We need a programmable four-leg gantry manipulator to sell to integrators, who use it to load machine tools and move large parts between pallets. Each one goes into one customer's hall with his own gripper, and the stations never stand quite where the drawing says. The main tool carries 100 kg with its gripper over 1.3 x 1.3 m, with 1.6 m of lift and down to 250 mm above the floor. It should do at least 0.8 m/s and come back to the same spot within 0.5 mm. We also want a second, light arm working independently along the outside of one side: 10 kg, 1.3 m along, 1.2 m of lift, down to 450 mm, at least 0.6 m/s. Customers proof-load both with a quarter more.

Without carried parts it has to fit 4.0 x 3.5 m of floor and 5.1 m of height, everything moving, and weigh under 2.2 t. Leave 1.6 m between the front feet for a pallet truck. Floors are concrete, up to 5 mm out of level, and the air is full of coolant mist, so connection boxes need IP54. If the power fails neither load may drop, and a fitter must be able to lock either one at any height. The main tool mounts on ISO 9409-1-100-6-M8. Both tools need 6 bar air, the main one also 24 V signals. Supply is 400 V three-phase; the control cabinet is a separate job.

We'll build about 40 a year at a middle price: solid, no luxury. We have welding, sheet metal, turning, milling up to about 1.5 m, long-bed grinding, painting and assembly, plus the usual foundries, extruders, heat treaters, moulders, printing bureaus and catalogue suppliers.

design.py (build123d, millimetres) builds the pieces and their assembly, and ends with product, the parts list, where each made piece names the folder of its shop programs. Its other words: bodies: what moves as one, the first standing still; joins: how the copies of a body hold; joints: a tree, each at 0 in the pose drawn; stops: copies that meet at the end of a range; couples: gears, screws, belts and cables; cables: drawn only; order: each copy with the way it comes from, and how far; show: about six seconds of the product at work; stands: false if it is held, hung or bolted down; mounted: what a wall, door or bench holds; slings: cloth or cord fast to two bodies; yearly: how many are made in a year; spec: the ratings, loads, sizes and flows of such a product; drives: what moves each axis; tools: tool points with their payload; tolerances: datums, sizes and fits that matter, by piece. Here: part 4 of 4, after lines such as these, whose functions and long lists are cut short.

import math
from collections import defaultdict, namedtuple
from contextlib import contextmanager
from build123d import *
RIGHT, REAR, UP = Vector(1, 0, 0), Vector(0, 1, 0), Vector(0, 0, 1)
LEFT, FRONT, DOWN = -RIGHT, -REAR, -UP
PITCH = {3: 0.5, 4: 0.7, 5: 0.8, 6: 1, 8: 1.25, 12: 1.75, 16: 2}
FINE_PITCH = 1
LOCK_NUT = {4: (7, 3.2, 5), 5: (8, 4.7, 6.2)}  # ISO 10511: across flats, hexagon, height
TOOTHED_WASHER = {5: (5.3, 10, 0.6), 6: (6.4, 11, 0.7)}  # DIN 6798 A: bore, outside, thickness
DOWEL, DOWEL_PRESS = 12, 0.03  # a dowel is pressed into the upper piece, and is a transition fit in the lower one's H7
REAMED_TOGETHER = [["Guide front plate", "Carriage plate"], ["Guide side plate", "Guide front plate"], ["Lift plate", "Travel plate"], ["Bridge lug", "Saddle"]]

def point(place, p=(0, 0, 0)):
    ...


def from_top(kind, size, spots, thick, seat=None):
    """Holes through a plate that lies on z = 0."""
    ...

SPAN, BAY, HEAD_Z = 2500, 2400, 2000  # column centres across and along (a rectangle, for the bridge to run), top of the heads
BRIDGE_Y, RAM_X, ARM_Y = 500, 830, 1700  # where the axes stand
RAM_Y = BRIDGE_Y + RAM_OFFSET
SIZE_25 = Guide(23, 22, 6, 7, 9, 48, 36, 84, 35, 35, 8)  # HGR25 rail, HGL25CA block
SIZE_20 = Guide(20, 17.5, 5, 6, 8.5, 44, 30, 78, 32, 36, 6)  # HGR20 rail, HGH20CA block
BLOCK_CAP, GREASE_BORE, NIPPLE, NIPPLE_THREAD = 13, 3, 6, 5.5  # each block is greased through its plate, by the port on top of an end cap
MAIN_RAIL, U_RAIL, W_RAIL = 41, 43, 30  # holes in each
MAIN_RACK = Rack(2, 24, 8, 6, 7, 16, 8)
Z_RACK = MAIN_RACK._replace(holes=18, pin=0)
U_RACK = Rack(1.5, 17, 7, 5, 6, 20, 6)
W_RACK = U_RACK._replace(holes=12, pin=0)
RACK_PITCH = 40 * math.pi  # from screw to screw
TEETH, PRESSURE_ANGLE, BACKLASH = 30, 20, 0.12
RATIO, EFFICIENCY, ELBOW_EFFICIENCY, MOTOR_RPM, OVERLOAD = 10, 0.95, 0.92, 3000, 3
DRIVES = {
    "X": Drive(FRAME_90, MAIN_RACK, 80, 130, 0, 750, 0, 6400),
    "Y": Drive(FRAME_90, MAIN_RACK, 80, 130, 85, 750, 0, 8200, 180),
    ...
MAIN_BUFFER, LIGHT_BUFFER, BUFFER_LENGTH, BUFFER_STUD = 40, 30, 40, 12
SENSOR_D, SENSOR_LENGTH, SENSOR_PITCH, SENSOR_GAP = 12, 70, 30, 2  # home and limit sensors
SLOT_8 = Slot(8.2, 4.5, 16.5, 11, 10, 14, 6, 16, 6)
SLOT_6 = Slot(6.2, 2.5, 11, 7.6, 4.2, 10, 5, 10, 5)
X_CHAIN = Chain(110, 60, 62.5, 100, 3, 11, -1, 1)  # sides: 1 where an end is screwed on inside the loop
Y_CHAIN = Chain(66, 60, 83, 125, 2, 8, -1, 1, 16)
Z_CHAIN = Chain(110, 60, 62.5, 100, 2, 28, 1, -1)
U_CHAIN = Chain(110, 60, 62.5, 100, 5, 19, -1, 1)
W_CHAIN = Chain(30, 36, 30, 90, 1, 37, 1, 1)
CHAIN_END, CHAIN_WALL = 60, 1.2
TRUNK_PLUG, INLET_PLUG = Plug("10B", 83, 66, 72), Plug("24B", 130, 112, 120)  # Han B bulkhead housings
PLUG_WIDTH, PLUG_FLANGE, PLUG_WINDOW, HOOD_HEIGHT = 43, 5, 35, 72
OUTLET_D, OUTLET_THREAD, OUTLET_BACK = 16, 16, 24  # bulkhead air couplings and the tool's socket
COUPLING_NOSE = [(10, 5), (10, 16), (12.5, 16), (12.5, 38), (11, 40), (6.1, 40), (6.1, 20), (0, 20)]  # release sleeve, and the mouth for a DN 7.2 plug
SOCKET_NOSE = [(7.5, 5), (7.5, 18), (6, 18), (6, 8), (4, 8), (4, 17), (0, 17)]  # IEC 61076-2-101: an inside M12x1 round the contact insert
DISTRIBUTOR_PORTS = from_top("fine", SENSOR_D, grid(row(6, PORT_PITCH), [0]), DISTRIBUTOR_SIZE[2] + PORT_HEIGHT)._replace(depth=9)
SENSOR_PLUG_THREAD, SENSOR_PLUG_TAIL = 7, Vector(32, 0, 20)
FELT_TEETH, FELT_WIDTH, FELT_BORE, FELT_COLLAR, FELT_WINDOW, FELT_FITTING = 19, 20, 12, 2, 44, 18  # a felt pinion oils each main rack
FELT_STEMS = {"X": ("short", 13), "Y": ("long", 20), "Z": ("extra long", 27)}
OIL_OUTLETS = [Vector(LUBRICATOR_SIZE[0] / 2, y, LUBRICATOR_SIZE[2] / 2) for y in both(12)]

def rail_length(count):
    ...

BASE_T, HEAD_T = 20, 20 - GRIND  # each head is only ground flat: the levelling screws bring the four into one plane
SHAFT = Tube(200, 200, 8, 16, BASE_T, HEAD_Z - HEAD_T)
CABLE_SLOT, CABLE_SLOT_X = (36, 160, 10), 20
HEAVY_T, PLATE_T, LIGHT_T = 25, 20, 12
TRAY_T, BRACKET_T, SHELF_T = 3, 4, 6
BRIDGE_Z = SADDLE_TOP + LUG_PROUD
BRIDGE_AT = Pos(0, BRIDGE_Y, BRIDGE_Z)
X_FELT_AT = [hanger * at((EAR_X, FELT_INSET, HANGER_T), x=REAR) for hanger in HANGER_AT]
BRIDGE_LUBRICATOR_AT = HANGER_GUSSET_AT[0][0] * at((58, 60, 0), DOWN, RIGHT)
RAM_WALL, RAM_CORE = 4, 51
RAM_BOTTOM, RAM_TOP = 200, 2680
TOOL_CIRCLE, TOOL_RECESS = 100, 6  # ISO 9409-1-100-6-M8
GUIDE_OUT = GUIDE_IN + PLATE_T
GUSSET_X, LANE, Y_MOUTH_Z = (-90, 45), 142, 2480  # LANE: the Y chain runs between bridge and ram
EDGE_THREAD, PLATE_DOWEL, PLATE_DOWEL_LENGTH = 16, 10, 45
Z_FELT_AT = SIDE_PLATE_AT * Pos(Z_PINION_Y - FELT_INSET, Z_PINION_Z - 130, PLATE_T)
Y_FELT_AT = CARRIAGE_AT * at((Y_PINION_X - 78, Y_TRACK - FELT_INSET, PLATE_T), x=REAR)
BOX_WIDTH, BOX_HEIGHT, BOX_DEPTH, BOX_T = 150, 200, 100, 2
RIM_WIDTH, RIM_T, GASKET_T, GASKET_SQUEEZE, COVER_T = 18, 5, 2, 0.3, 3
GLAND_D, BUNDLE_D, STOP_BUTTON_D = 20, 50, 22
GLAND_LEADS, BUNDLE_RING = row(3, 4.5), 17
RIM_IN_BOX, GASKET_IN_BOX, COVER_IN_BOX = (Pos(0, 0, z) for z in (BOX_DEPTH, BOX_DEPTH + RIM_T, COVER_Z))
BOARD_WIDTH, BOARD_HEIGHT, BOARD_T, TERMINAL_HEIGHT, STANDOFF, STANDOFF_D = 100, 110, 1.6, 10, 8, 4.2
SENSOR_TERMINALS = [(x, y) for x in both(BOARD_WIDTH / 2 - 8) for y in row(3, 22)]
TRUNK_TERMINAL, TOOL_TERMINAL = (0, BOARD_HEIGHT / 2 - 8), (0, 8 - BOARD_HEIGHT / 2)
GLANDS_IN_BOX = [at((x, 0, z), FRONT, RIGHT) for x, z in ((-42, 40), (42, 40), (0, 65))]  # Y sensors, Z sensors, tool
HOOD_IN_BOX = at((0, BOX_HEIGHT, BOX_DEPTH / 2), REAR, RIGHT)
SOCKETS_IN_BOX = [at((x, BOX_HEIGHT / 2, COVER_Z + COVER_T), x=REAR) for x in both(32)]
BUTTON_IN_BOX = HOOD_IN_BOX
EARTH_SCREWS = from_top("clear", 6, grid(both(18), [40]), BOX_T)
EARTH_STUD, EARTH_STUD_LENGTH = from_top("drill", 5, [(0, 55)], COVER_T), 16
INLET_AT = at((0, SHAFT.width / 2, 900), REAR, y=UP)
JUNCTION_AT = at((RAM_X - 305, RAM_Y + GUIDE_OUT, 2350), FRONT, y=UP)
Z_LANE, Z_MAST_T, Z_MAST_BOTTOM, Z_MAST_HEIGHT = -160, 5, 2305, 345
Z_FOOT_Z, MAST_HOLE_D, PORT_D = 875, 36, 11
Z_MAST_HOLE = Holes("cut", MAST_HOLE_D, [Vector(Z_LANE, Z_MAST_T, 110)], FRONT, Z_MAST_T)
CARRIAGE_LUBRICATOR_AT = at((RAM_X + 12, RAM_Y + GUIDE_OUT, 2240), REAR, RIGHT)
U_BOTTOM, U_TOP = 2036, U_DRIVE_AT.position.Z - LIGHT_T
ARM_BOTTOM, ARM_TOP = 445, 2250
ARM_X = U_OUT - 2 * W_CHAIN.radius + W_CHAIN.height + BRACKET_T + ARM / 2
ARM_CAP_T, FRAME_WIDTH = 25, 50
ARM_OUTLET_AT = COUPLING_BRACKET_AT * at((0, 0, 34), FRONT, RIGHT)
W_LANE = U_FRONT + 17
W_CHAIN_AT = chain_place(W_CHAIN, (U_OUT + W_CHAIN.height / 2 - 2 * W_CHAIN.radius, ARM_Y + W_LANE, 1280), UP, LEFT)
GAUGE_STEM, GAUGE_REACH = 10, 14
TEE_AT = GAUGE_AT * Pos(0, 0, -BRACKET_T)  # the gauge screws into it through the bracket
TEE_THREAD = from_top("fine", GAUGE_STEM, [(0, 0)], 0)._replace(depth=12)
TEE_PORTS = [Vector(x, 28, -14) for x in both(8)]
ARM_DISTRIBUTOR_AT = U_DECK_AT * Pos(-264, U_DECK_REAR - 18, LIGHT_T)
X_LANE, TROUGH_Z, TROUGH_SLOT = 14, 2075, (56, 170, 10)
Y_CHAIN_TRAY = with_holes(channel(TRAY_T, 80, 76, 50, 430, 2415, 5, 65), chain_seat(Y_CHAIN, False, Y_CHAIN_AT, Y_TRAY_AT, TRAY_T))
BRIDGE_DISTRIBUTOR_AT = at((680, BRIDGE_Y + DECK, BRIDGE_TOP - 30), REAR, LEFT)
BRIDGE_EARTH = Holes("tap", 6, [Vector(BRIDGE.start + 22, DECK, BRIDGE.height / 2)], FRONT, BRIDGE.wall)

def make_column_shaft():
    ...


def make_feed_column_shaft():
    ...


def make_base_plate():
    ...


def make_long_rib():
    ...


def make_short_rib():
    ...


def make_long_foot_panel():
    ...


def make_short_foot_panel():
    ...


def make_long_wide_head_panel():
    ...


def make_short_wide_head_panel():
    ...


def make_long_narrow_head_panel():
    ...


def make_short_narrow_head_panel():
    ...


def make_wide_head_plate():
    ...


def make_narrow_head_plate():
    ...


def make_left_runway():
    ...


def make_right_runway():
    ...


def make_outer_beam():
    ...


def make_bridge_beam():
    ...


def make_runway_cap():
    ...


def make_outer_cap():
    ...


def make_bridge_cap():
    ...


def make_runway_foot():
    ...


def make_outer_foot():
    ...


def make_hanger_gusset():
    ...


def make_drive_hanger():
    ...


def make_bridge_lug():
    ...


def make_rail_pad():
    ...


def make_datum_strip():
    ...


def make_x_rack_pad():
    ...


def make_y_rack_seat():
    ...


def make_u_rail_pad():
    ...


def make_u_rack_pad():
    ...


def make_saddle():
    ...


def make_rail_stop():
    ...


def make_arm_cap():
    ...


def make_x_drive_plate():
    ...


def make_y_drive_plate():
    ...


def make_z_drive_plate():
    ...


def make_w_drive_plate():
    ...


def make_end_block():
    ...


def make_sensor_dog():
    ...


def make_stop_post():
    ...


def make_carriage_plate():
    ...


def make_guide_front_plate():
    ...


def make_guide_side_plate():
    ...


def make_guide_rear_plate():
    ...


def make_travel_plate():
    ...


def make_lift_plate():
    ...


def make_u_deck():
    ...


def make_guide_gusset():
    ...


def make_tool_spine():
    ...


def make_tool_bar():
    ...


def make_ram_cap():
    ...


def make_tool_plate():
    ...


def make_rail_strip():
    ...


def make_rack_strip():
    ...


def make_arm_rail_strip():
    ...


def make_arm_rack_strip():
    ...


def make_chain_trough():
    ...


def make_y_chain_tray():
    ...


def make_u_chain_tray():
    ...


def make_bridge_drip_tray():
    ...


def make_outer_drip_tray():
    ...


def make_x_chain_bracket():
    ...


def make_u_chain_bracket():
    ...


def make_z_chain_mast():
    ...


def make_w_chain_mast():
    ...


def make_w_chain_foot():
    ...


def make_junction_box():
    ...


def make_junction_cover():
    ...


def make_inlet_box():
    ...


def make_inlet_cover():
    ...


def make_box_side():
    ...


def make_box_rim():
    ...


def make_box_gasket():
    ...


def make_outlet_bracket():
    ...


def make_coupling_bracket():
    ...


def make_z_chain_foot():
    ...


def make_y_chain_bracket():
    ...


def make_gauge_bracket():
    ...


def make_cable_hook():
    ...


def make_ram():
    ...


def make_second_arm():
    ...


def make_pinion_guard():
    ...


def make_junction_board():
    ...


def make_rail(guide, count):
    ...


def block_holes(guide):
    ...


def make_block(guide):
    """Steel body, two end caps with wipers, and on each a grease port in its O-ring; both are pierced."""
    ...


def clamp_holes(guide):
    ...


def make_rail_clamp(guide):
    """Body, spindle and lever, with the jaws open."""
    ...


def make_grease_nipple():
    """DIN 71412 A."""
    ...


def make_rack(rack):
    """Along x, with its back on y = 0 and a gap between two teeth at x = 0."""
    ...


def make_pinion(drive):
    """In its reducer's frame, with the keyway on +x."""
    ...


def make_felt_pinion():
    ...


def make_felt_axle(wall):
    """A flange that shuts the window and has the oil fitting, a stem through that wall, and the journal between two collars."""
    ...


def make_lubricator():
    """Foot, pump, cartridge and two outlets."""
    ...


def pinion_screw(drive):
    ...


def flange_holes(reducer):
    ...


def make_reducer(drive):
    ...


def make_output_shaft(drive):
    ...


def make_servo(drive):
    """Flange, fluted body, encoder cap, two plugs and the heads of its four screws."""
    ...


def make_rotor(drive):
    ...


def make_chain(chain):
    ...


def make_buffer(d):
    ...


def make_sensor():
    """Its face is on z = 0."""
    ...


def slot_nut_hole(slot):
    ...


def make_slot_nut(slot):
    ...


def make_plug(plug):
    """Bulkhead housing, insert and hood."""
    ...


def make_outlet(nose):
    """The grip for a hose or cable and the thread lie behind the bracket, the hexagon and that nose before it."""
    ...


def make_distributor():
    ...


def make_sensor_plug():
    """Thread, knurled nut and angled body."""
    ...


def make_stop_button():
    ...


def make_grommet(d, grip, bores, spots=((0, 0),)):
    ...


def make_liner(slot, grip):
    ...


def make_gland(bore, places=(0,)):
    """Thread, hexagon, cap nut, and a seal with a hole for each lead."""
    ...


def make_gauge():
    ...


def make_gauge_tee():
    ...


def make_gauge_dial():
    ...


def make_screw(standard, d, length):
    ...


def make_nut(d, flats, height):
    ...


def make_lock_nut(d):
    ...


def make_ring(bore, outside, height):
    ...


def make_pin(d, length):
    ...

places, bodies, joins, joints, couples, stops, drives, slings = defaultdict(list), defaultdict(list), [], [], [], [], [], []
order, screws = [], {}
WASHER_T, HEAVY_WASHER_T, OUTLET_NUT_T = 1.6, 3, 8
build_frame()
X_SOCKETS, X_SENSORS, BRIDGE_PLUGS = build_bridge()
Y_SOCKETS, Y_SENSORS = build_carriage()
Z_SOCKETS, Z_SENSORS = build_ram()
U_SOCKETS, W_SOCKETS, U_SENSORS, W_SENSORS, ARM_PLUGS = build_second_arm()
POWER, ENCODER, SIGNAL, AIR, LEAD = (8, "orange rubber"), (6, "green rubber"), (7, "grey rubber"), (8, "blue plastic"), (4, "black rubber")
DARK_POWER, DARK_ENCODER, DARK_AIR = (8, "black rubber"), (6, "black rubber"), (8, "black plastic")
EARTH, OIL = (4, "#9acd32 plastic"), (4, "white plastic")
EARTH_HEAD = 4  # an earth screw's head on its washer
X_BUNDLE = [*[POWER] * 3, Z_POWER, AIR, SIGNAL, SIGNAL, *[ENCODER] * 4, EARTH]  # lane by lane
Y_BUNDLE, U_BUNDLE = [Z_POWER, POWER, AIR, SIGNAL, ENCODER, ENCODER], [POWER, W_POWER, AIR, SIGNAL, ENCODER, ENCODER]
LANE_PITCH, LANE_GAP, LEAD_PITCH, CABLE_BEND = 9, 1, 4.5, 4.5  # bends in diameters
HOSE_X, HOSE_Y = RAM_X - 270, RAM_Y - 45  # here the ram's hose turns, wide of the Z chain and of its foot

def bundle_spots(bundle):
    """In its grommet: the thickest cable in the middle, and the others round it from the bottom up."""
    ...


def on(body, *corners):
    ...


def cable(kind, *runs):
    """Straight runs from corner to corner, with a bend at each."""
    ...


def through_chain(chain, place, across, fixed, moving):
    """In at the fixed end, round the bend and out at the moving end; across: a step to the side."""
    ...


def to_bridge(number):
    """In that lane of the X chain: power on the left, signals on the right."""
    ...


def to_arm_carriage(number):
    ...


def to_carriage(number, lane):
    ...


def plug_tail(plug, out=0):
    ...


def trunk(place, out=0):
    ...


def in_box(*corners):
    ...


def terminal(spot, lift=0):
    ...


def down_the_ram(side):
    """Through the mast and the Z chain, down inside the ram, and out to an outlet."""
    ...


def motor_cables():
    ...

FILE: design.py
def bridge_wiring():
    run, end = to_bridge(6), trunk(BRIDGE_DISTRIBUTOR_AT)
    mouth = run[-1][1]
    yield cable(SIGNAL, run, on("bridge", (mouth.X, end.Y, mouth.Z), (400, end.Y, mouth.Z), (500, end.Y, end.Z), end))
    run, end = to_bridge(11), point(BRIDGE_AT, BRIDGE_EARTH.points[0] + REAR * EARTH_HEAD)
    mouth = run[-1][1]
    yield cable(EARTH, run, on("bridge", (mouth.X, end.Y + 85, mouth.Z), (end.X - 25, end.Y + 70, end.Z), end + REAR * 30, end))
    behind, low, beyond = BRIDGE_Y + LANE + 30, BRIDGE_Z - 21, Y_CHAIN_TRAY.x1 + 13
    for n, (back, plug) in enumerate(zip(X_SENSORS[1] + X_SENSORS[0], reversed(BRIDGE_PLUGS))):  # the right leads come along the hooks under the tray
        apart, tail = LEAD_PITCH * (n % 3), plug_tail(plug, 18 + 1.5 * LEAD_PITCH * n)
        x, y, high = Y_CHAIN_TRAY.x0 - 8 - LEAD_PITCH * n, behind - 22 + apart, back.Z + 24 + apart
        if back.X > SPAN:
            to_riser = [(back.X - 22 - apart, y, high), (beyond, y, high), (beyond, y, low), (x + 120, y, low), (x, behind, low + 2 * LEAD_PITCH - apart)]
        else:
            to_riser = [(back.X + 45, behind, high), (x, behind, high)]
        yield cable(LEAD, on("bridge", back, (back.X, back.Y, high), *to_riser, (x, behind, tail.Z), (x + 100, tail.Y, tail.Z), tail, plug_tail(plug)))


def carriage_wiring():
    hood, run = point(JUNCTION_AT * HOOD_IN_BOX, (0, 0, HOOD_HEIGHT - 22)), to_carriage(5, 3)
    y = run[-1][1].Y
    yield cable(SIGNAL, run, on("carriage", (hood.X, y, Y_MOUTH_Z), (hood.X, y + 60, Y_MOUTH_Z), (hood.X, hood.Y - 70, hood.Z), (hood.X, hood.Y - PLUG_WIDTH / 2, hood.Z)))
    yield cable(SIGNAL, in_box(point(HOOD_IN_BOX, (0, 0, -15)), terminal(TRUNK_TERMINAL, BOX_DEPTH / 2 - STANDOFF - BOARD_T - TERMINAL_HEIGHT), terminal(TRUNK_TERMINAL)))
    run = to_carriage(4, 2)
    y, z = run[-1][1].Y, Z_MAST_BOTTOM + Z_MAST_HOLE.points[0].Z
    yield cable(AIR, run, on("carriage", (HOSE_X, y, Y_MOUTH_Z), (HOSE_X, y, z), (HOSE_X, HOSE_Y, z)), down_the_ram(0))
    gland, below = GLANDS_IN_BOX[2].position, Z_MAST_BOTTOM - 18
    outside, run = point(JUNCTION_AT, gland), down_the_ram(1)
    yield cable(SIGNAL, in_box(terminal(TOOL_TERMINAL), (0, terminal(TOOL_TERMINAL).Y, gland.Z)),
                on("carriage", (outside.X, outside.Y, below), (run[0][1].X, outside.Y, below)), run)
    for n, (back, end) in enumerate(zip(Y_SENSORS + Z_SENSORS, SENSOR_TERMINALS)):  # home, low and high of each axis, as on the board
        inside = GLANDS_IN_BOX[n // 3].position + RIGHT * GLAND_LEADS[n % 3]
        outside, apart = point(JUNCTION_AT, inside), LEAD_PITCH * (n % 3)
        if back in Y_SENSORS:
            y, z = outside.Y - 95, back.Z + 30
            to_box = [(back.X, back.Y, z), (outside.X, y - 50, z), (outside.X, y, z)]
        else:
            x, y = back.X + 23 - apart, RAM_Y + 175 - apart
            to_box = [(x, back.Y, back.Z), (x, back.Y + 110, below), (x, y, below)]
        yield cable(LEAD, on("carriage", back, *to_box, (outside.X, y, below), (outside.X, outside.Y, below)),
                    in_box(inside + REAR * 25, terminal(end, 20 + 2 * apart), terminal(end)))


def arm_wiring():
    body, run, end = "arm carriage", to_arm_carriage(3), trunk(ARM_DISTRIBUTOR_AT)
    mouth = run[-1][1]
    yield cable(SIGNAL, run, on(body, (mouth.X, end.Y, mouth.Z), (mouth.X, end.Y, end.Z), end))
    run, (supply, onward) = to_arm_carriage(2), (point(TEE_AT, p) for p in TEE_PORTS)
    mouth, y, z = run[-1][1], supply.Y, U_TOP + 68
    yield cable(DARK_AIR, run, on(body, (mouth.X, y, mouth.Z), (mouth.X - 70, y, mouth.Z), (mouth.X - 140, y, z), (supply.X, y, z), supply))
    x, lane, outlet = W_CHAIN_AT.position.X, ARM_Y + W_LANE, point(ARM_OUTLET_AT, (0, 0, -OUTLET_BACK))
    yield cable(DARK_AIR, on(body, onward, (onward.X, y, U_TOP - 20), (x - 6, y - 6, U_TOP + 40), (x, lane, U_TOP + 85)),
                through_chain(W_CHAIN, W_CHAIN_AT, Vector(), body, "arm"),
                on("arm", (x - 2 * W_CHAIN.radius, lane, 1200), (ARM_X - 36, ARM_Y, 1000), (ARM_X - 36, ARM_Y, outlet.Z + 260),
                   (ARM_X - 95, ARM_Y, outlet.Z + 170), (ARM_X - 70, outlet.Y, outlet.Z), outlet))
    for n, (back, plug) in enumerate(zip(U_SENSORS + W_SENSORS, ARM_PLUGS)):
        tail = plug_tail(plug, 20 + LEAD_PITCH * n)
        if back in U_SENSORS:
            x = back.X - 16 - LEAD_PITCH * n
            rise = [(x, back.Y, back.Z), (x, back.Y, tail.Z)]
        else:
            x = back.X - 36
            rise = [(back.X, tail.Y, back.Z), (x, tail.Y, back.Z)]
        yield cable(LEAD, on(body, back, *rise, (x, tail.Y, tail.Z), tail, plug_tail(plug)))


def inlet_wiring():
    def inside(*corners):
        return on("frame", *(point(INLET_AT, corner) for corner in corners))

    start, end = point(BUTTON_IN_BOX, (0, 0, -40)), point(SOCKETS_IN_BOX[1], (36, 0, -15))
    yield cable(LEAD, inside(start, (start.X, end.Y, start.Z), (end.X, end.Y, start.Z), end))
    stud_tip = point(COVER_IN_BOX, EARTH_STUD.points[0] + DOWN * EARTH_STUD_LENGTH)
    for start, seat in zip((point(SOCKETS_IN_BOX[0], (-42, 0, -15)), stud_tip), EARTH_SCREWS.points):
        yield cable(EARTH, inside(start, start + DOWN * 25, seat + UP * 30, seat + UP * EARTH_HEAD))


def oil_lines():
    """Each lubricator feeds two felt pinions."""
    (left, right), (travel_inlet, lift_inlet) = [[point(place, (0, 0, FELT_FITTING)) for place in where] for where in (X_FELT_AT, (Y_FELT_AT, Z_FELT_AT))]
    first, second = (point(BRIDGE_LUBRICATOR_AT, outlet) for outlet in OIL_OUTLETS)
    x, y, z = first.X + 40, BRIDGE_Y + 92, BRIDGE_Z - 8
    yield cable(OIL, on("bridge", first, (x, first.Y, first.Z), (x + 50, y, z), (right.X - 160, y, z), (right.X - 50, right.Y, right.Z), right))
    x, y = x + 45, BRIDGE_Y - 92
    yield cable(OIL, on("bridge", second, (x, second.Y, second.Z), (x + 15, second.Y - 40, z), (x + 15, y, z), (left.X + 110, y, z - 10),
                        (left.X + 50, left.Y, left.Z), left))
    first, second = (point(CARRIAGE_LUBRICATOR_AT, outlet) for outlet in OIL_OUTLETS)
    x, z = RAM_X + 180, travel_inlet.Z + 25
    yield cable(OIL, on("carriage", first, (x, first.Y, first.Z), (x, lift_inlet.Y, first.Z), (x, lift_inlet.Y, lift_inlet.Z), lift_inlet))
    x, y = x + 10, RAM_Y - GUIDE_OUT + 20
    yield cable(OIL, on("carriage", second, (x, second.Y, second.Z), (x, y, second.Z), (x, y, z), (travel_inlet.X + 28, y - 70, z), (travel_inlet.X, travel_inlet.Y, z), travel_inlet))


# ================================================================ parts list
CREAM, ORANGE, BLACK, ANODISED, BLACKENED, ZINC = "#eeead6 paint", "#ea7230 paint", "black paint", "aluminium", "blackened steel", "zinc steel"
STEEL, SHEET, PLATE_ALLOY, EXTRUDED, SINTERED, RUBBER = "mild steel S235", "steel DC01", "aluminium 6061-T6", "aluminium 6063-T6", "PA12", "rubber NBR"
MADE = {
    (STEEL, CREAM): ["Column shaft", "Feed column shaft", "Base plate", "Long rib", "Short rib", "Long foot panel", "Short foot panel",
        "Long wide head panel", "Short wide head panel", "Long narrow head panel", "Short narrow head panel", "Wide head plate", "Narrow head plate",
        "Left runway", "Right runway", "Outer beam", "Bridge beam", "Runway cap", "Outer cap", "Bridge cap", "Runway foot", "Outer foot",
        "Hanger gusset", "Drive hanger", "Bridge lug", "Rail pad", "Datum strip", "X rack pad", "Y rack seat", "U rail pad", "U rack pad"],
    (STEEL, ORANGE): ["Saddle", "X chain bracket", "U chain bracket", "Z chain mast", "W chain foot", "Box rim"],
    (PLATE_ALLOY, ORANGE): ["Rail stop", "Arm cap"],
    (STEEL, BLACKENED): ["X drive plate", "Y drive plate", "Z drive plate", "W drive plate", "Sensor dog"],
    (PLATE_ALLOY, ANODISED): ["Stop post", "Carriage plate", "Guide front plate", "Guide side plate", "Guide rear plate", "Travel plate",
        "Lift plate", "U deck", "Guide gusset", "Tool spine", "Tool bar", "End block"],
    (STEEL, ZINC): ["Ram cap", "Tool plate", "Y chain bracket", "Gauge bracket", "Outlet bracket", "Coupling bracket"],
    (STEEL, "steel"): ["Rail strip", "Rack strip", "Arm rail strip", "Arm rack strip"],
    (SHEET, ORANGE): ["Chain trough", "Y chain tray", "U chain tray", "Bridge drip tray", "Outer drip tray", "W chain mast", "Junction box",
        "Junction cover", "Inlet box", "Inlet cover", "Box side"],
    (SHEET, CREAM): ["Cable hook"],
    (RUBBER, "black rubber"): ["Box gasket"],
    (STEEL, BLACK): ["Z chain foot"],
    (EXTRUDED, ANODISED): ["Ram", "Second arm"],
    ("FR4", "green plastic"): ["Junction board"],
    (SINTERED, "black plastic"): ["Pinion guard"],
}


def threads(holes, pitch=None):
    return [{"male": False, "d": holes.size, "pitch": pitch or PITCH[holes.size], "from": p, "to": p + holes.way * holes.depth} for p in holes.points]


def stud(d, pitch, start, end):
    return [{"male": True, "d": d, "pitch": pitch, "from": [0, 0, start], "to": [0, 0, end]}]


def bought(what, material, finish, grams=None, **more):
    return {"bought": what, "material": material, "finish": finish, **({"grams": round(grams)} if grams else {}), **more}

def drive_parts(axis):
    drive = DRIVES[axis]
    brake = f", 24 V spring brake {drive.brake} N m" if drive.brake else ""
    unit = (f"AC servo motor {drive.watts} W 400 V {MOTOR_RPM} rpm IP65 with 17-bit multi-turn absolute encoder{brake}"
            f" and {'right-angle ' * bool(drive.elbow)}planetary reducer {RATIO}:1, frame {drive.reducer.frame}")
    return {f"{axis} reducer": bought(unit, "steel", "aluminium", 0.48 * drive.grams, threads=threads(flange_holes(drive.reducer))),
            f"{axis} output shaft": bought(unit, "steel", "steel", 0.08 * drive.grams),
            f"{axis} servo": bought(unit, "aluminium", "aluminium" if axis == "U" else BLACK, 0.34 * drive.grams),
            f"{axis} rotor": bought(unit, "steel", "steel", 0.1 * drive.grams),
            f"Pinion bore {drive.reducer.shaft}": bought(f"spur pinion module {drive.rack.module}, {TEETH} teeth, hardened and ground, bore {drive.reducer.shaft} with keyway",
                                                         "case-hardening steel 16MnCr5", "steel", threads=threads(pinion_screw(drive)))}


def chain_part(chain):
    length = (chain.fixed_links + chain.moving_links) * chain.pitch + math.pi * chain.radius + 2 * CHAIN_END
    return bought(f"energy chain {chain.width} x {chain.height}, R{chain.radius}, {round(length)} long, with end brackets", "PA6-GF30", "black plastic",
                  length * chain.width * chain.height / 4000, flexible=True)  # stiff links on pivots, which bend only at their joints


def rail_part(guide, size, count):
    return bought(f"profile rail HGR{size}, {rail_length(count)} long, hardened and ground", "bearing steel 100Cr6", "steel")


def rack_part(rack):
    return bought(f"rack module {rack.module}, {rack.side} x {rack.side} x {round(rack.holes * RACK_PITCH)}, hardened and ground", "steel C45", BLACKENED)


BOUGHT = {
    **{piece: {"bought": f"{standard} M{d}x{length}"} for piece, (standard, d, length) in screws.items()},
    **{piece: part for axis in DRIVES for piece, part in drive_parts(axis).items()},
    **{f"{axis} chain": chain_part(chain) for axis, chain in zip("XYZUW", (X_CHAIN, Y_CHAIN, Z_CHAIN, U_CHAIN, W_CHAIN))},
    "Main rail": rail_part(SIZE_25, 25, MAIN_RAIL), "U rail": rail_part(SIZE_20, 20, U_RAIL), "W rail": rail_part(SIZE_20, 20, W_RAIL),
    "Main rack": rack_part(MAIN_RACK), "Z rack": rack_part(Z_RACK), "U rack": rack_part(U_RACK), "W rack": rack_part(W_RACK),
    "Guide block 25": bought("ball guide block HGL25CA with wipers and top grease ports", "bearing steel 100Cr6", "steel", 420, threads=threads(block_holes(SIZE_25))),
    "Guide block 20": bought("ball guide block HGH20CA with wipers and top grease ports", "bearing steel 100Cr6", "steel", 300, threads=threads(block_holes(SIZE_20))),
    **{f"Rail clamp {size}": bought(f"hand clamping element for size {size} profile guides, holds 1200 N", "steel", "nickel", grams, threads=threads(clamp_holes(guide)))
       for size, guide, grams in ((25, SIZE_25, 330), (20, SIZE_20, 260))},
    "Grease nipple": bought("grease nipple DIN 71412 A, M6x1", "steel", ZINC, threads=stud(NIPPLE, PITCH[NIPPLE], 0, -NIPPLE_THREAD)),
    **{f"Buffer {d}": bought(f"polyurethane buffer {d} x {BUFFER_LENGTH} on an M8 stud", "TPU", "black rubber", grams, threads=stud(8, PITCH[8], 0, -BUFFER_STUD))
       for d, grams in ((MAIN_BUFFER, 70), (LIGHT_BUFFER, 45))},
    "Proximity sensor": bought("inductive proximity sensor M12x1, 4 mm, 24 V PNP", "brass C360", "nickel", 30, threads=stud(SENSOR_D, FINE_PITCH, 0, SENSOR_LENGTH)),
    "Sensor nut": {"bought": "ISO4035 M12x1"},
    "Sensor distributor": bought("M12 sensor distributor, 6 ways, 24 V 4 A", "PBT-GF30", "black plastic", 180, threads=threads(DISTRIBUTOR_PORTS, FINE_PITCH)),
    "Sensor plug": bought("angled plug M12x1, A-coded, moulded on its lead", "PA6", "black plastic", 12, threads=stud(SENSOR_D, FINE_PITCH, 0, -SENSOR_PLUG_THREAD)),
    **{f"Multipole plug {plug.size}": bought(f"heavy-duty modular connector, size {plug.size}, 500 V {amps} A, keyed, with seal, hood and cord grip", "aluminium", BLACK, grams)
       for plug, amps, grams in ((TRUNK_PLUG, 16, 380), (INLET_PLUG, 40, 620))},
    **{piece: bought(what, "brass C360", "nickel", threads=stud(OUTLET_D, 1.5, 0, -OUTLET_THREAD)) for piece, what in (
        ("Air coupling", "self-closing bulkhead air coupling M16x1.5, DN 7.2, 10 bar, push-in for 8 mm hose"),
        ("Tool socket", "panel socket M16x1.5 for A-coded sensor plugs, 4 poles, 24 V 4 A, with cord grip"))},
    "Outlet nut": {"bought": "ISO4035 M16x1.5"},
    "Stop button": bought("emergency stop button 22 mm, two break contacts, 24 V 2 A", "PA6", "red plastic", 60, threads=stud(STOP_BUTTON_D, 1.5, 0, -14)),
    "Stop button nut": bought("lock nut M22x1.5", "PA6", "black plastic", threads=threads(from_top("tap", STOP_BUTTON_D, [(0, 0)], 5), 1.5)),
    "Air gauge": bought("pressure gauge 60, 10 bar, back stem M10x1", "steel", BLACK, 110, threads=stud(GAUGE_STEM, FINE_PITCH, 0, -GAUGE_REACH)),
    "Air gauge dial": bought("pressure gauge 60, 10 bar, back stem M10x1", "acrylic", "white plastic"),
    "Gauge tee": bought("push-in twin fitting for 8 mm hose, female M10x1, 10 bar", "brass C360", "nickel", 45, threads=threads(TEE_THREAD, FINE_PITCH)),
    "Cable gland": bought("cable gland M20x1.5 with cord grip", "PA6", "black plastic", threads=stud(GLAND_D, 1.5, 0, -9)),
    "Sensor gland": bought("cable gland M20x1.5 with cord grip and a three-hole seal", "PA6", "black plastic", threads=stud(GLAND_D, 1.5, 0, -9)),
    "Gland nut": bought("lock nut M20x1.5", "PA6", "black plastic", threads=threads(from_top("tap", GLAND_D, [(0, 0)], 5), 1.5)),
    **{f"{piece} grommet": bought(f"cable grommet {d}", "rubber EPDM", "black rubber") for piece, d in (("Mast", MAST_HOLE_D), ("Port", PORT_D))},
    **{piece: bought(f"membrane cable grommet {BUNDLE_D}, IP54, pierced for each cable", "rubber EPDM", "black rubber") for piece in ("Bundle grommet", "Arm bundle grommet")},
    "Slot liner": bought("edge protection strip for 20 mm plate", "rubber EPDM", "black rubber"),
    "Trough liner": bought("grommet strip for 3 mm sheet", "rubber EPDM", "black rubber"),
    **{f"Toothed washer M{d}": bought(f"serrated lock washer DIN 6798 A for M{d}", "spring steel", ZINC) for d in TOOTHED_WASHER},
    "Earth stud": {"bought": f"STUD M5x{EARTH_STUD_LENGTH}"}, "Earth nut": {"bought": "ISO4032 M5"},
    **{f"Lock nut M{d}": {"bought": f"ISO10511 M{d}"} for d in LOCK_NUT},
    **{f"Felt {piece}": bought(f"lubricating pinion, module 2, {FELT_TEETH} teeth, on a flanged axle", material, finish)
       for piece, material, finish in (("pinion", "felt", "white felt"), *((f"axle {size}", "steel", ZINC) for size, _ in FELT_STEMS.values()))},
    "Lubricator": bought("automatic lubricator, 125 ml, two outlets, with its own battery", "PA6", "black plastic", 350),
    "Slot nut M6": bought("T-slot nut M6, slot 8", "steel", ZINC, threads=threads(slot_nut_hole(SLOT_8))),
    "Slot nut M5": bought("T-slot nut M5, slot 6", "steel", ZINC, threads=threads(slot_nut_hole(SLOT_6))),
    "Anchor": bought("resin anchor stud M20, drawn from the floor up", "steel", BLACKENED, threads=stud(20, 2.5, 0, 46)),  # it goes 170 into the concrete
    "Anchor washer": {"bought": "ISO7089 M20"}, "Anchor nut": {"bought": "ISO4032 M20", "finish": BLACKENED}, "Washer M8": {"bought": "ISO7089 M8"},
    **{f"Dowel {size}": {"bought": f"ISO2338 {size}"} for size in ("6x24", "8x32", "10x45", "12x30", "12x50")},
    "Washer M16": {"bought": "ISO7089 M16"}, "Standoff": {"bought": "STANDOFF M3x8"},
}


def copies(piece, shape):
    return [place * shape for place in places[piece]]


def fasteners(piece):
    return copies(piece, make_screw(*screws[piece]))


if __name__ == "__main__":
    assembly = Compound(children=[
        *copies("Column shaft", make_column_shaft()),  # Column shaft
        *copies("Feed column shaft", make_feed_column_shaft()),  # Feed column shaft
        *copies("Base plate", make_base_plate()),  # Base plate
        *copies("Long rib", make_long_rib()),  # Long rib
        *copies("Short rib", make_short_rib()),  # Short rib
        *copies("Long foot panel", make_long_foot_panel()),  # Long foot panel
        *copies("Short foot panel", make_short_foot_panel()),  # Short foot panel
        *copies("Long wide head panel", make_long_wide_head_panel()),  # Long wide head panel
        *copies("Short wide head panel", make_short_wide_head_panel()),  # Short wide head panel
        *copies("Long narrow head panel", make_long_narrow_head_panel()),  # Long narrow head panel
        *copies("Short narrow head panel", make_short_narrow_head_panel()),  # Short narrow head panel
        *copies("Wide head plate", make_wide_head_plate()),  # Wide head plate
        *copies("Narrow head plate", make_narrow_head_plate()),  # Narrow head plate
        *copies("Left runway", make_left_runway()),  # Left runway
        *copies("Right runway", make_right_runway()),  # Right runway
        *copies("Outer beam", make_outer_beam()),  # Outer beam
        *copies("Bridge beam", make_bridge_beam()),  # Bridge beam
        *copies("Runway cap", make_runway_cap()),  # Runway cap
        *copies("Outer cap", make_outer_cap()),  # Outer cap
        *copies("Bridge cap", make_bridge_cap()),  # Bridge cap
        *copies("Runway foot", make_runway_foot()),  # Runway foot
        *copies("Outer foot", make_outer_foot()),  # Outer foot
        *copies("Hanger gusset", make_hanger_gusset()),  # Hanger gusset
        *copies("Drive hanger", make_drive_hanger()),  # Drive hanger
        *copies("Bridge lug", make_bridge_lug()),  # Bridge lug
        *copies("Rail pad", make_rail_pad()),  # Rail pad
        *copies("Datum strip", make_datum_strip()),  # Datum strip
        *copies("X rack pad", make_x_rack_pad()),  # X rack pad
        *copies("Y rack seat", make_y_rack_seat()),  # Y rack seat
        *copies("U rail pad", make_u_rail_pad()),  # U rail pad
        *copies("U rack pad", make_u_rack_pad()),  # U rack pad
        *copies("Saddle", make_saddle()),  # Saddle
        *copies("Rail stop", make_rail_stop()),  # Rail stop
        *copies("Arm cap", make_arm_cap()),  # Arm cap
        *copies("X drive plate", make_x_drive_plate()),  # X drive plate
        *copies("Y drive plate", make_y_drive_plate()),  # Y drive plate
        *copies("Z drive plate", make_z_drive_plate()),  # Z drive plate
        *copies("W drive plate", make_w_drive_plate()),  # W drive plate
        *copies("End block", make_end_block()),  # End block
        *copies("Sensor dog", make_sensor_dog()),  # Sensor dog
        *copies("Stop post", make_stop_post()),  # Stop post
        *copies("Carriage plate", make_carriage_plate()),  # Carriage plate
        *copies("Guide front plate", make_guide_front_plate()),  # Guide front plate
        *copies("Guide side plate", make_guide_side_plate()),  # Guide side plate
        *copies("Guide rear plate", make_guide_rear_plate()),  # Guide rear plate
        *copies("Travel plate", make_travel_plate()),  # Travel plate
        *copies("Lift plate", make_lift_plate()),  # Lift plate
        *copies("U deck", make_u_deck()),  # U deck
        *copies("Guide gusset", make_guide_gusset()),  # Guide gusset
        *copies("Tool spine", make_tool_spine()),  # Tool spine
        *copies("Tool bar", make_tool_bar()),  # Tool bar
        *copies("Ram cap", make_ram_cap()),  # Ram cap
        *copies("Tool plate", make_tool_plate()),  # Tool plate
        *copies("Rail strip", make_rail_strip()),  # Rail strip
        *copies("Rack strip", make_rack_strip()),  # Rack strip
        *copies("Arm rail strip", make_arm_rail_strip()),  # Arm rail strip
        *copies("Arm rack strip", make_arm_rack_strip()),  # Arm rack strip
        *copies("Chain trough", make_chain_trough()),  # Chain trough
        *copies("Y chain tray", make_y_chain_tray()),  # Y chain tray
        *copies("U chain tray", make_u_chain_tray()),  # U chain tray
        *copies("Bridge drip tray", make_bridge_drip_tray()),  # Bridge drip tray
        *copies("Outer drip tray", make_outer_drip_tray()),  # Outer drip tray
        *copies("X chain bracket", make_x_chain_bracket()),  # X chain bracket
        *copies("U chain bracket", make_u_chain_bracket()),  # U chain bracket
        *copies("Z chain mast", make_z_chain_mast()),  # Z chain mast
        *copies("W chain mast", make_w_chain_mast()),  # W chain mast
        *copies("W chain foot", make_w_chain_foot()),  # W chain foot
        *copies("Junction box", make_junction_box()),  # Junction box
        *copies("Junction cover", make_junction_cover()),  # Junction cover
        *copies("Inlet box", make_inlet_box()),  # Inlet box
        *copies("Inlet cover", make_inlet_cover()),  # Inlet cover
        *copies("Box side", make_box_side()),  # Box side
        *copies("Box rim", make_box_rim()),  # Box rim
        *copies("Box gasket", make_box_gasket()),  # Box gasket
        *copies("Outlet bracket", make_outlet_bracket()),  # Outlet bracket
        *copies("Coupling bracket", make_coupling_bracket()),  # Coupling bracket
        *copies("Z chain foot", make_z_chain_foot()),  # Z chain foot
        *copies("Y chain bracket", make_y_chain_bracket()),  # Y chain bracket
        *copies("Gauge bracket", make_gauge_bracket()),  # Gauge bracket
        *copies("Ram", make_ram()),  # Ram
        *copies("Second arm", make_second_arm()),  # Second arm
        *copies("Junction board", make_junction_board()),  # Junction board
        *copies("Cable hook", make_cable_hook()),  # Cable hook
        *copies("Pinion guard", make_pinion_guard()),  # Pinion guard
        *copies("Main rail", make_rail(SIZE_25, MAIN_RAIL)),  # Main rail
        *copies("U rail", make_rail(SIZE_20, U_RAIL)),  # U rail
        *copies("W rail", make_rail(SIZE_20, W_RAIL)),  # W rail
        *copies("Guide block 25", make_block(SIZE_25)),  # Guide block 25
        *copies("Guide block 20", make_block(SIZE_20)),  # Guide block 20
        *copies("Rail clamp 25", make_rail_clamp(SIZE_25)),  # Rail clamp 25
        *copies("Rail clamp 20", make_rail_clamp(SIZE_20)),  # Rail clamp 20
        *copies("Grease nipple", make_grease_nipple()),  # Grease nipple
        *copies("Main rack", make_rack(MAIN_RACK)),  # Main rack
        *copies("U rack", make_rack(U_RACK)),  # U rack
        *copies("W rack", make_rack(W_RACK)),  # W rack
        *copies("Pinion bore 16", make_pinion(DRIVES["U"])),  # Pinion bore 16
        *copies("Pinion bore 22", make_pinion(DRIVES["X"])),  # Pinion bore 22
        *copies("Pinion bore 32", make_pinion(DRIVES["Z"])),  # Pinion bore 32
        *copies("X reducer", make_reducer(DRIVES["X"])),  # X reducer
        *copies("X output shaft", make_output_shaft(DRIVES["X"])),  # X output shaft
        *copies("X servo", make_servo(DRIVES["X"])),  # X servo
        *copies("X rotor", make_rotor(DRIVES["X"])),  # X rotor
        *copies("X chain", make_chain(X_CHAIN)),  # X chain
        *copies("Y reducer", make_reducer(DRIVES["Y"])),  # Y reducer
        *copies("Y output shaft", make_output_shaft(DRIVES["Y"])),  # Y output shaft
        *copies("Y servo", make_servo(DRIVES["Y"])),  # Y servo
        *copies("Y rotor", make_rotor(DRIVES["Y"])),  # Y rotor
        *copies("Y chain", make_chain(Y_CHAIN)),  # Y chain
        *copies("Z reducer", make_reducer(DRIVES["Z"])),  # Z reducer
        *copies("Z output shaft", make_output_shaft(DRIVES["Z"])),  # Z output shaft
        *copies("Z servo", make_servo(DRIVES["Z"])),  # Z servo
        *copies("Z rotor", make_rotor(DRIVES["Z"])),  # Z rotor
        *copies("Z chain", make_chain(Z_CHAIN)),  # Z chain
        *copies("U reducer", make_reducer(DRIVES["U"])),  # U reducer
        *copies("U output shaft", make_output_shaft(DRIVES["U"])),  # U output shaft
        *copies("U servo", make_servo(DRIVES["U"])),  # U servo
        *copies("U rotor", make_rotor(DRIVES["U"])),  # U rotor
        *copies("U chain", make_chain(U_CHAIN)),  # U chain
        *copies("W reducer", make_reducer(DRIVES["W"])),  # W reducer
        *copies("W output shaft", make_output_shaft(DRIVES["W"])),  # W output shaft
        *copies("W servo", make_servo(DRIVES["W"])),  # W servo
        *copies("W rotor", make_rotor(DRIVES["W"])),  # W rotor
        *copies("W chain", make_chain(W_CHAIN)),  # W chain
        *copies("Buffer 40", make_buffer(MAIN_BUFFER)),  # Buffer 40
        *copies("Buffer 30", make_buffer(LIGHT_BUFFER)),  # Buffer 30
        *copies("Proximity sensor", make_sensor()),  # Proximity sensor
        *copies("Sensor nut", make_nut(SENSOR_D, 18, 6)),  # Sensor nut
        *copies("Sensor distributor", make_distributor()),  # Sensor distributor
        *copies("Sensor plug", make_sensor_plug()),  # Sensor plug
        *copies("Multipole plug 10B", make_plug(TRUNK_PLUG)),  # Multipole plug 10B
        *copies("Multipole plug 24B", make_plug(INLET_PLUG)),  # Multipole plug 24B
        *copies("Air coupling", make_outlet(COUPLING_NOSE)),  # Air coupling
        *copies("Tool socket", make_outlet(SOCKET_NOSE)),  # Tool socket
        *copies("Outlet nut", make_nut(OUTLET_D, 24, OUTLET_NUT_T)),  # Outlet nut
        *copies("Gauge tee", make_gauge_tee()),  # Gauge tee
        *copies("Stop button", make_stop_button()),  # Stop button
        *copies("Stop button nut", make_nut(STOP_BUTTON_D, 27, 5)),  # Stop button nut
        *copies("Air gauge", make_gauge()),  # Air gauge
        *copies("Air gauge dial", make_gauge_dial()),  # Air gauge dial
        *copies("Cable gland", make_gland(SIGNAL[0])),  # Cable gland
        *copies("Sensor gland", make_gland(LEAD[0], GLAND_LEADS)),  # Sensor gland
        *copies("Gland nut", make_nut(GLAND_D, 24, 5)),  # Gland nut
        *copies("Mast grommet", make_grommet(MAST_HOLE_D, Z_MAST_T, [30])),  # Mast grommet
        *copies("Port grommet", make_grommet(PORT_D, BRACKET_T + RAM_WALL, [8.5])),  # Port grommet
        *copies("Bundle grommet", make_grommet(BUNDLE_D + GASKET_SQUEEZE, BOX_T + SHAFT.wall, [d for d, _ in X_BUNDLE], bundle_spots(X_BUNDLE))),  # Bundle grommet
        *copies("Arm bundle grommet", make_grommet(BUNDLE_D + GASKET_SQUEEZE, BOX_T + SHAFT.wall, [d for d, _ in U_BUNDLE], bundle_spots(U_BUNDLE))),  # Arm bundle grommet
        *copies("Slot liner", make_liner(CABLE_SLOT, HEAD_T)),  # Slot liner
        *copies("Trough liner", make_liner(TROUGH_SLOT, TRAY_T)),  # Trough liner
        *copies("Toothed washer M5", make_ring(*TOOTHED_WASHER[5])),  # Toothed washer M5
        *copies("Toothed washer M6", make_ring(*TOOTHED_WASHER[6])),  # Toothed washer M6
        *copies("Earth stud", make_pin(5, EARTH_STUD_LENGTH)),  # Earth stud
        *copies("Earth nut", make_nut(5, 8, 4.7)),  # Earth nut
        *copies("Lock nut M4", make_lock_nut(4)),  # Lock nut M4
        *copies("Lock nut M5", make_lock_nut(5)),  # Lock nut M5
        *copies("Felt pinion", make_felt_pinion()),  # Felt pinion
        *copies("Felt axle short", make_felt_axle(FELT_STEMS["X"][1])),  # Felt axle short
        *copies("Felt axle long", make_felt_axle(FELT_STEMS["Y"][1])),  # Felt axle long
        *copies("Felt axle extra long", make_felt_axle(FELT_STEMS["Z"][1])),  # Felt axle extra long
        *copies("Lubricator", make_lubricator()),  # Lubricator
        *copies("Z rack", make_rack(Z_RACK)),  # Z rack
        *copies("Slot nut M6", make_slot_nut(SLOT_8)),  # Slot nut M6
        *copies("Slot nut M5", make_slot_nut(SLOT_6)),  # Slot nut M5
        *copies("Anchor", make_pin(20, 46)),  # Anchor
        *copies("Anchor washer", make_ring(21, 37, HEAVY_WASHER_T)),  # Anchor washer
        *copies("Anchor nut", make_nut(20, 30, 18)),  # Anchor nut
        *copies("Washer M8", make_ring(8.4, 16, WASHER_T)),  # Washer M8
        *copies("Washer M16", make_ring(17, 30, HEAVY_WASHER_T)),  # Washer M16
        *copies("Dowel 6x24", make_pin(6, 24)),  # Dowel 6x24
        *copies("Dowel 8x32", make_pin(8, 32)),  # Dowel 8x32
        *copies("Dowel 10x45", make_pin(PLATE_DOWEL, PLATE_DOWEL_LENGTH)),  # Dowel 10x45
        *copies("Dowel 12x30", make_pin(DOWEL, 30)),  # Dowel 12x30
        *copies("Dowel 12x50", make_pin(DOWEL, 50)),  # Dowel 12x50
        *copies("Standoff", make_ring(3, STANDOFF_D, STANDOFF)),  # Standoff
        *fasteners("Set screw M5x6"),  # Set screw M5x6
        *fasteners("Set screw M6x6"),  # Set screw M6x6
        *fasteners("Set screw M12x20"),  # Set screw M12x20
        *fasteners("Set screw M16x25"),  # Set screw M16x25
        *fasteners("Cap screw M3x6"),  # Cap screw M3x6
        *fasteners("Cap screw M4x14"),  # Cap screw M4x14
        *fasteners("Cap screw M4x30"),  # Cap screw M4x30
        *fasteners("Cap screw M5x16"),  # Cap screw M5x16
        *fasteners("Cap screw M5x18"),  # Cap screw M5x18
        *fasteners("Cap screw M5x20"),  # Cap screw M5x20
        *fasteners("Cap screw M5x25"),  # Cap screw M5x25
        *fasteners("Cap screw M5x30"),  # Cap screw M5x30
        *fasteners("Cap screw M6x16"),  # Cap screw M6x16
        *fasteners("Cap screw M6x20"),  # Cap screw M6x20
        *fasteners("Cap screw M6x25"),  # Cap screw M6x25
        *fasteners("Cap screw M6x30"),  # Cap screw M6x30
        *fasteners("Cap screw M8x20"),  # Cap screw M8x20
        *fasteners("Cap screw M8x22"),  # Cap screw M8x22
        *fasteners("Cap screw M8x25"),  # Cap screw M8x25
        *fasteners("Cap screw M8x30"),  # Cap screw M8x30
        *fasteners("Cap screw M8x35"),  # Cap screw M8x35
        *fasteners("Cap screw M8x70"),  # Cap screw M8x70
        *fasteners("Cap screw M12x50"),  # Cap screw M12x50
        *fasteners("Cap screw M16x30"),  # Cap screw M16x30
        *fasteners("Button screw M5x8"),  # Button screw M5x8
        *fasteners("Button screw M5x10"),  # Button screw M5x10
        *fasteners("Button screw M5x12"),  # Button screw M5x12
        *fasteners("Button screw M5x14"),  # Button screw M5x14
        *fasteners("Button screw M5x16"),  # Button screw M5x16
        *fasteners("Button screw M6x10"),  # Button screw M6x10
        *fasteners("Button screw M6x12"),  # Button screw M6x12
        *fasteners("Button screw M6x16"),  # Button screw M6x16
    ])

product = {
    "name": "Four-leg gantry transfer manipulator",
    "yearly": 40,
    "pieces": {**{piece: {"folder": piece.lower().replace(" ", "_"), "material": material, "finish": finish}
                  for (material, finish), pieces in MADE.items() for piece in pieces}, **BOUGHT},
    "bodies": dict(bodies), "joins": joins, "joints": joints, "stops": stops, "couples": couples, "drives": drives, "slings": slings, "order": order,
    "tolerances": {"together": REAMED_TOGETHER},
    "tools": [{"on": "Tool plate-1", "at": [RAM_X, RAM_Y, RAM_BOTTOM - PLATE_T], "payload_kg": 100},
              {"on": "Tool spine-1", "at": [ARM_X, ARM_Y, ARM_BOTTOM - ARM_CAP_T - PLATE_T], "payload_kg": 10}],
    # The cabinet stands apart: 400 V three-phase, 7 kVA, an isolator, a breaker and a braking resistor for each of six servo drives (Z's takes 1.5 kW in lowering),
    #   a 24 V 10 A supply with a fuse for each branch, the PLC and a safety relay. All cables end at the inlet's two plugs.
    # Motors, each from its own drive by a power and an encoder cable: X left, X right and Y, 750 W, 2.2 A, 6.6 A peak, 4 x 1 mm2; Z, 2.5 kW, 6.5 A, 19.5 A peak,
    #   4 x 1.5 mm2; U and W, 400 W, 1.3 A, 3.9 A peak, 4 x 0.75 mm2. X, Y and Z cables take the X chain, Y and Z also the Y chain; U and W take the U chain.
    # 5 V, 0.2 A from each drive: its encoder. 24 V from the drives' brake outputs, on a pair in the power cable: Z brake 0.9 A, W brake 0.3 A.
    # 24 V, 2 A, three signal cables to PLC inputs: the bridge's distributor (six X sensors), the junction board (three Y and three Z sensors, and the tool cable
    #   with one valve output and one input) and the arm's distributor (three U and three W sensors).
    #   Each limit signal also goes straight to its drive's overtravel input, which brakes at peak torque.
    # The gantry works inside its user's fence. Stop buttons on the cabinet's door and on the teach pendant, the one on the inlet and the fence's door lie in series,
    #   each with two contacts, and open the safety relay: the drives brake to a halt, both brakes drop, and then the torque is taken off.
    # Air, 0.6 MPa: one hose to each tool's coupling. The ram's valve sits on its gripper; the second arm's is in the cabinet.
    # Earth: a core in each power cable to its motor, and 4 mm2 leads from the inlet's plug to the feed column, from the column to the inlet's cover, and through
    #   the X chain to the bridge. The beams lie on bare seats, and the trough and both chain trays are bonded to them by toothed washers.
    "cables": [*motor_cables(), *bridge_wiring(), *carriage_wiring(), *arm_wiring(), *inlet_wiring(), *oil_lines()],
    "show": [{"move": {"Z": 950, "W": 750}, "seconds": 1.3}, {"move": {"X": 600, "Y": 600, "U": -700}, "seconds": 1.3},
             {"move": {"Z": 250, "W": 150}, "seconds": 1}, {"move": {"Z": 950, "W": 750}, "seconds": 1},
             {"move": {"X": 0, "Y": 0, "U": 0}, "seconds": 1.3}, {"move": {"Z": 0, "W": 0}, "seconds": 1.3}],
    "stands": False,  # it would stand, but is anchored against the forces of its own moves
    "mounted": [copy for copy in bodies["frame"] if copy.startswith(("Base plate-", "Anchor-"))],
    "spec": {"grams": 1_650_000,
             "volts": 400, "watts": 5550, "mates": [["Tool plate-1", f"PCD {TOOL_CIRCLE}"]],
             "loads": [{"on": "Tool plate-1", "newtons": 1250, "way": [0, 0, -1]}, {"on": "Tool spine-1", "newtons": 125, "way": [0, 0, -1]}]},
}
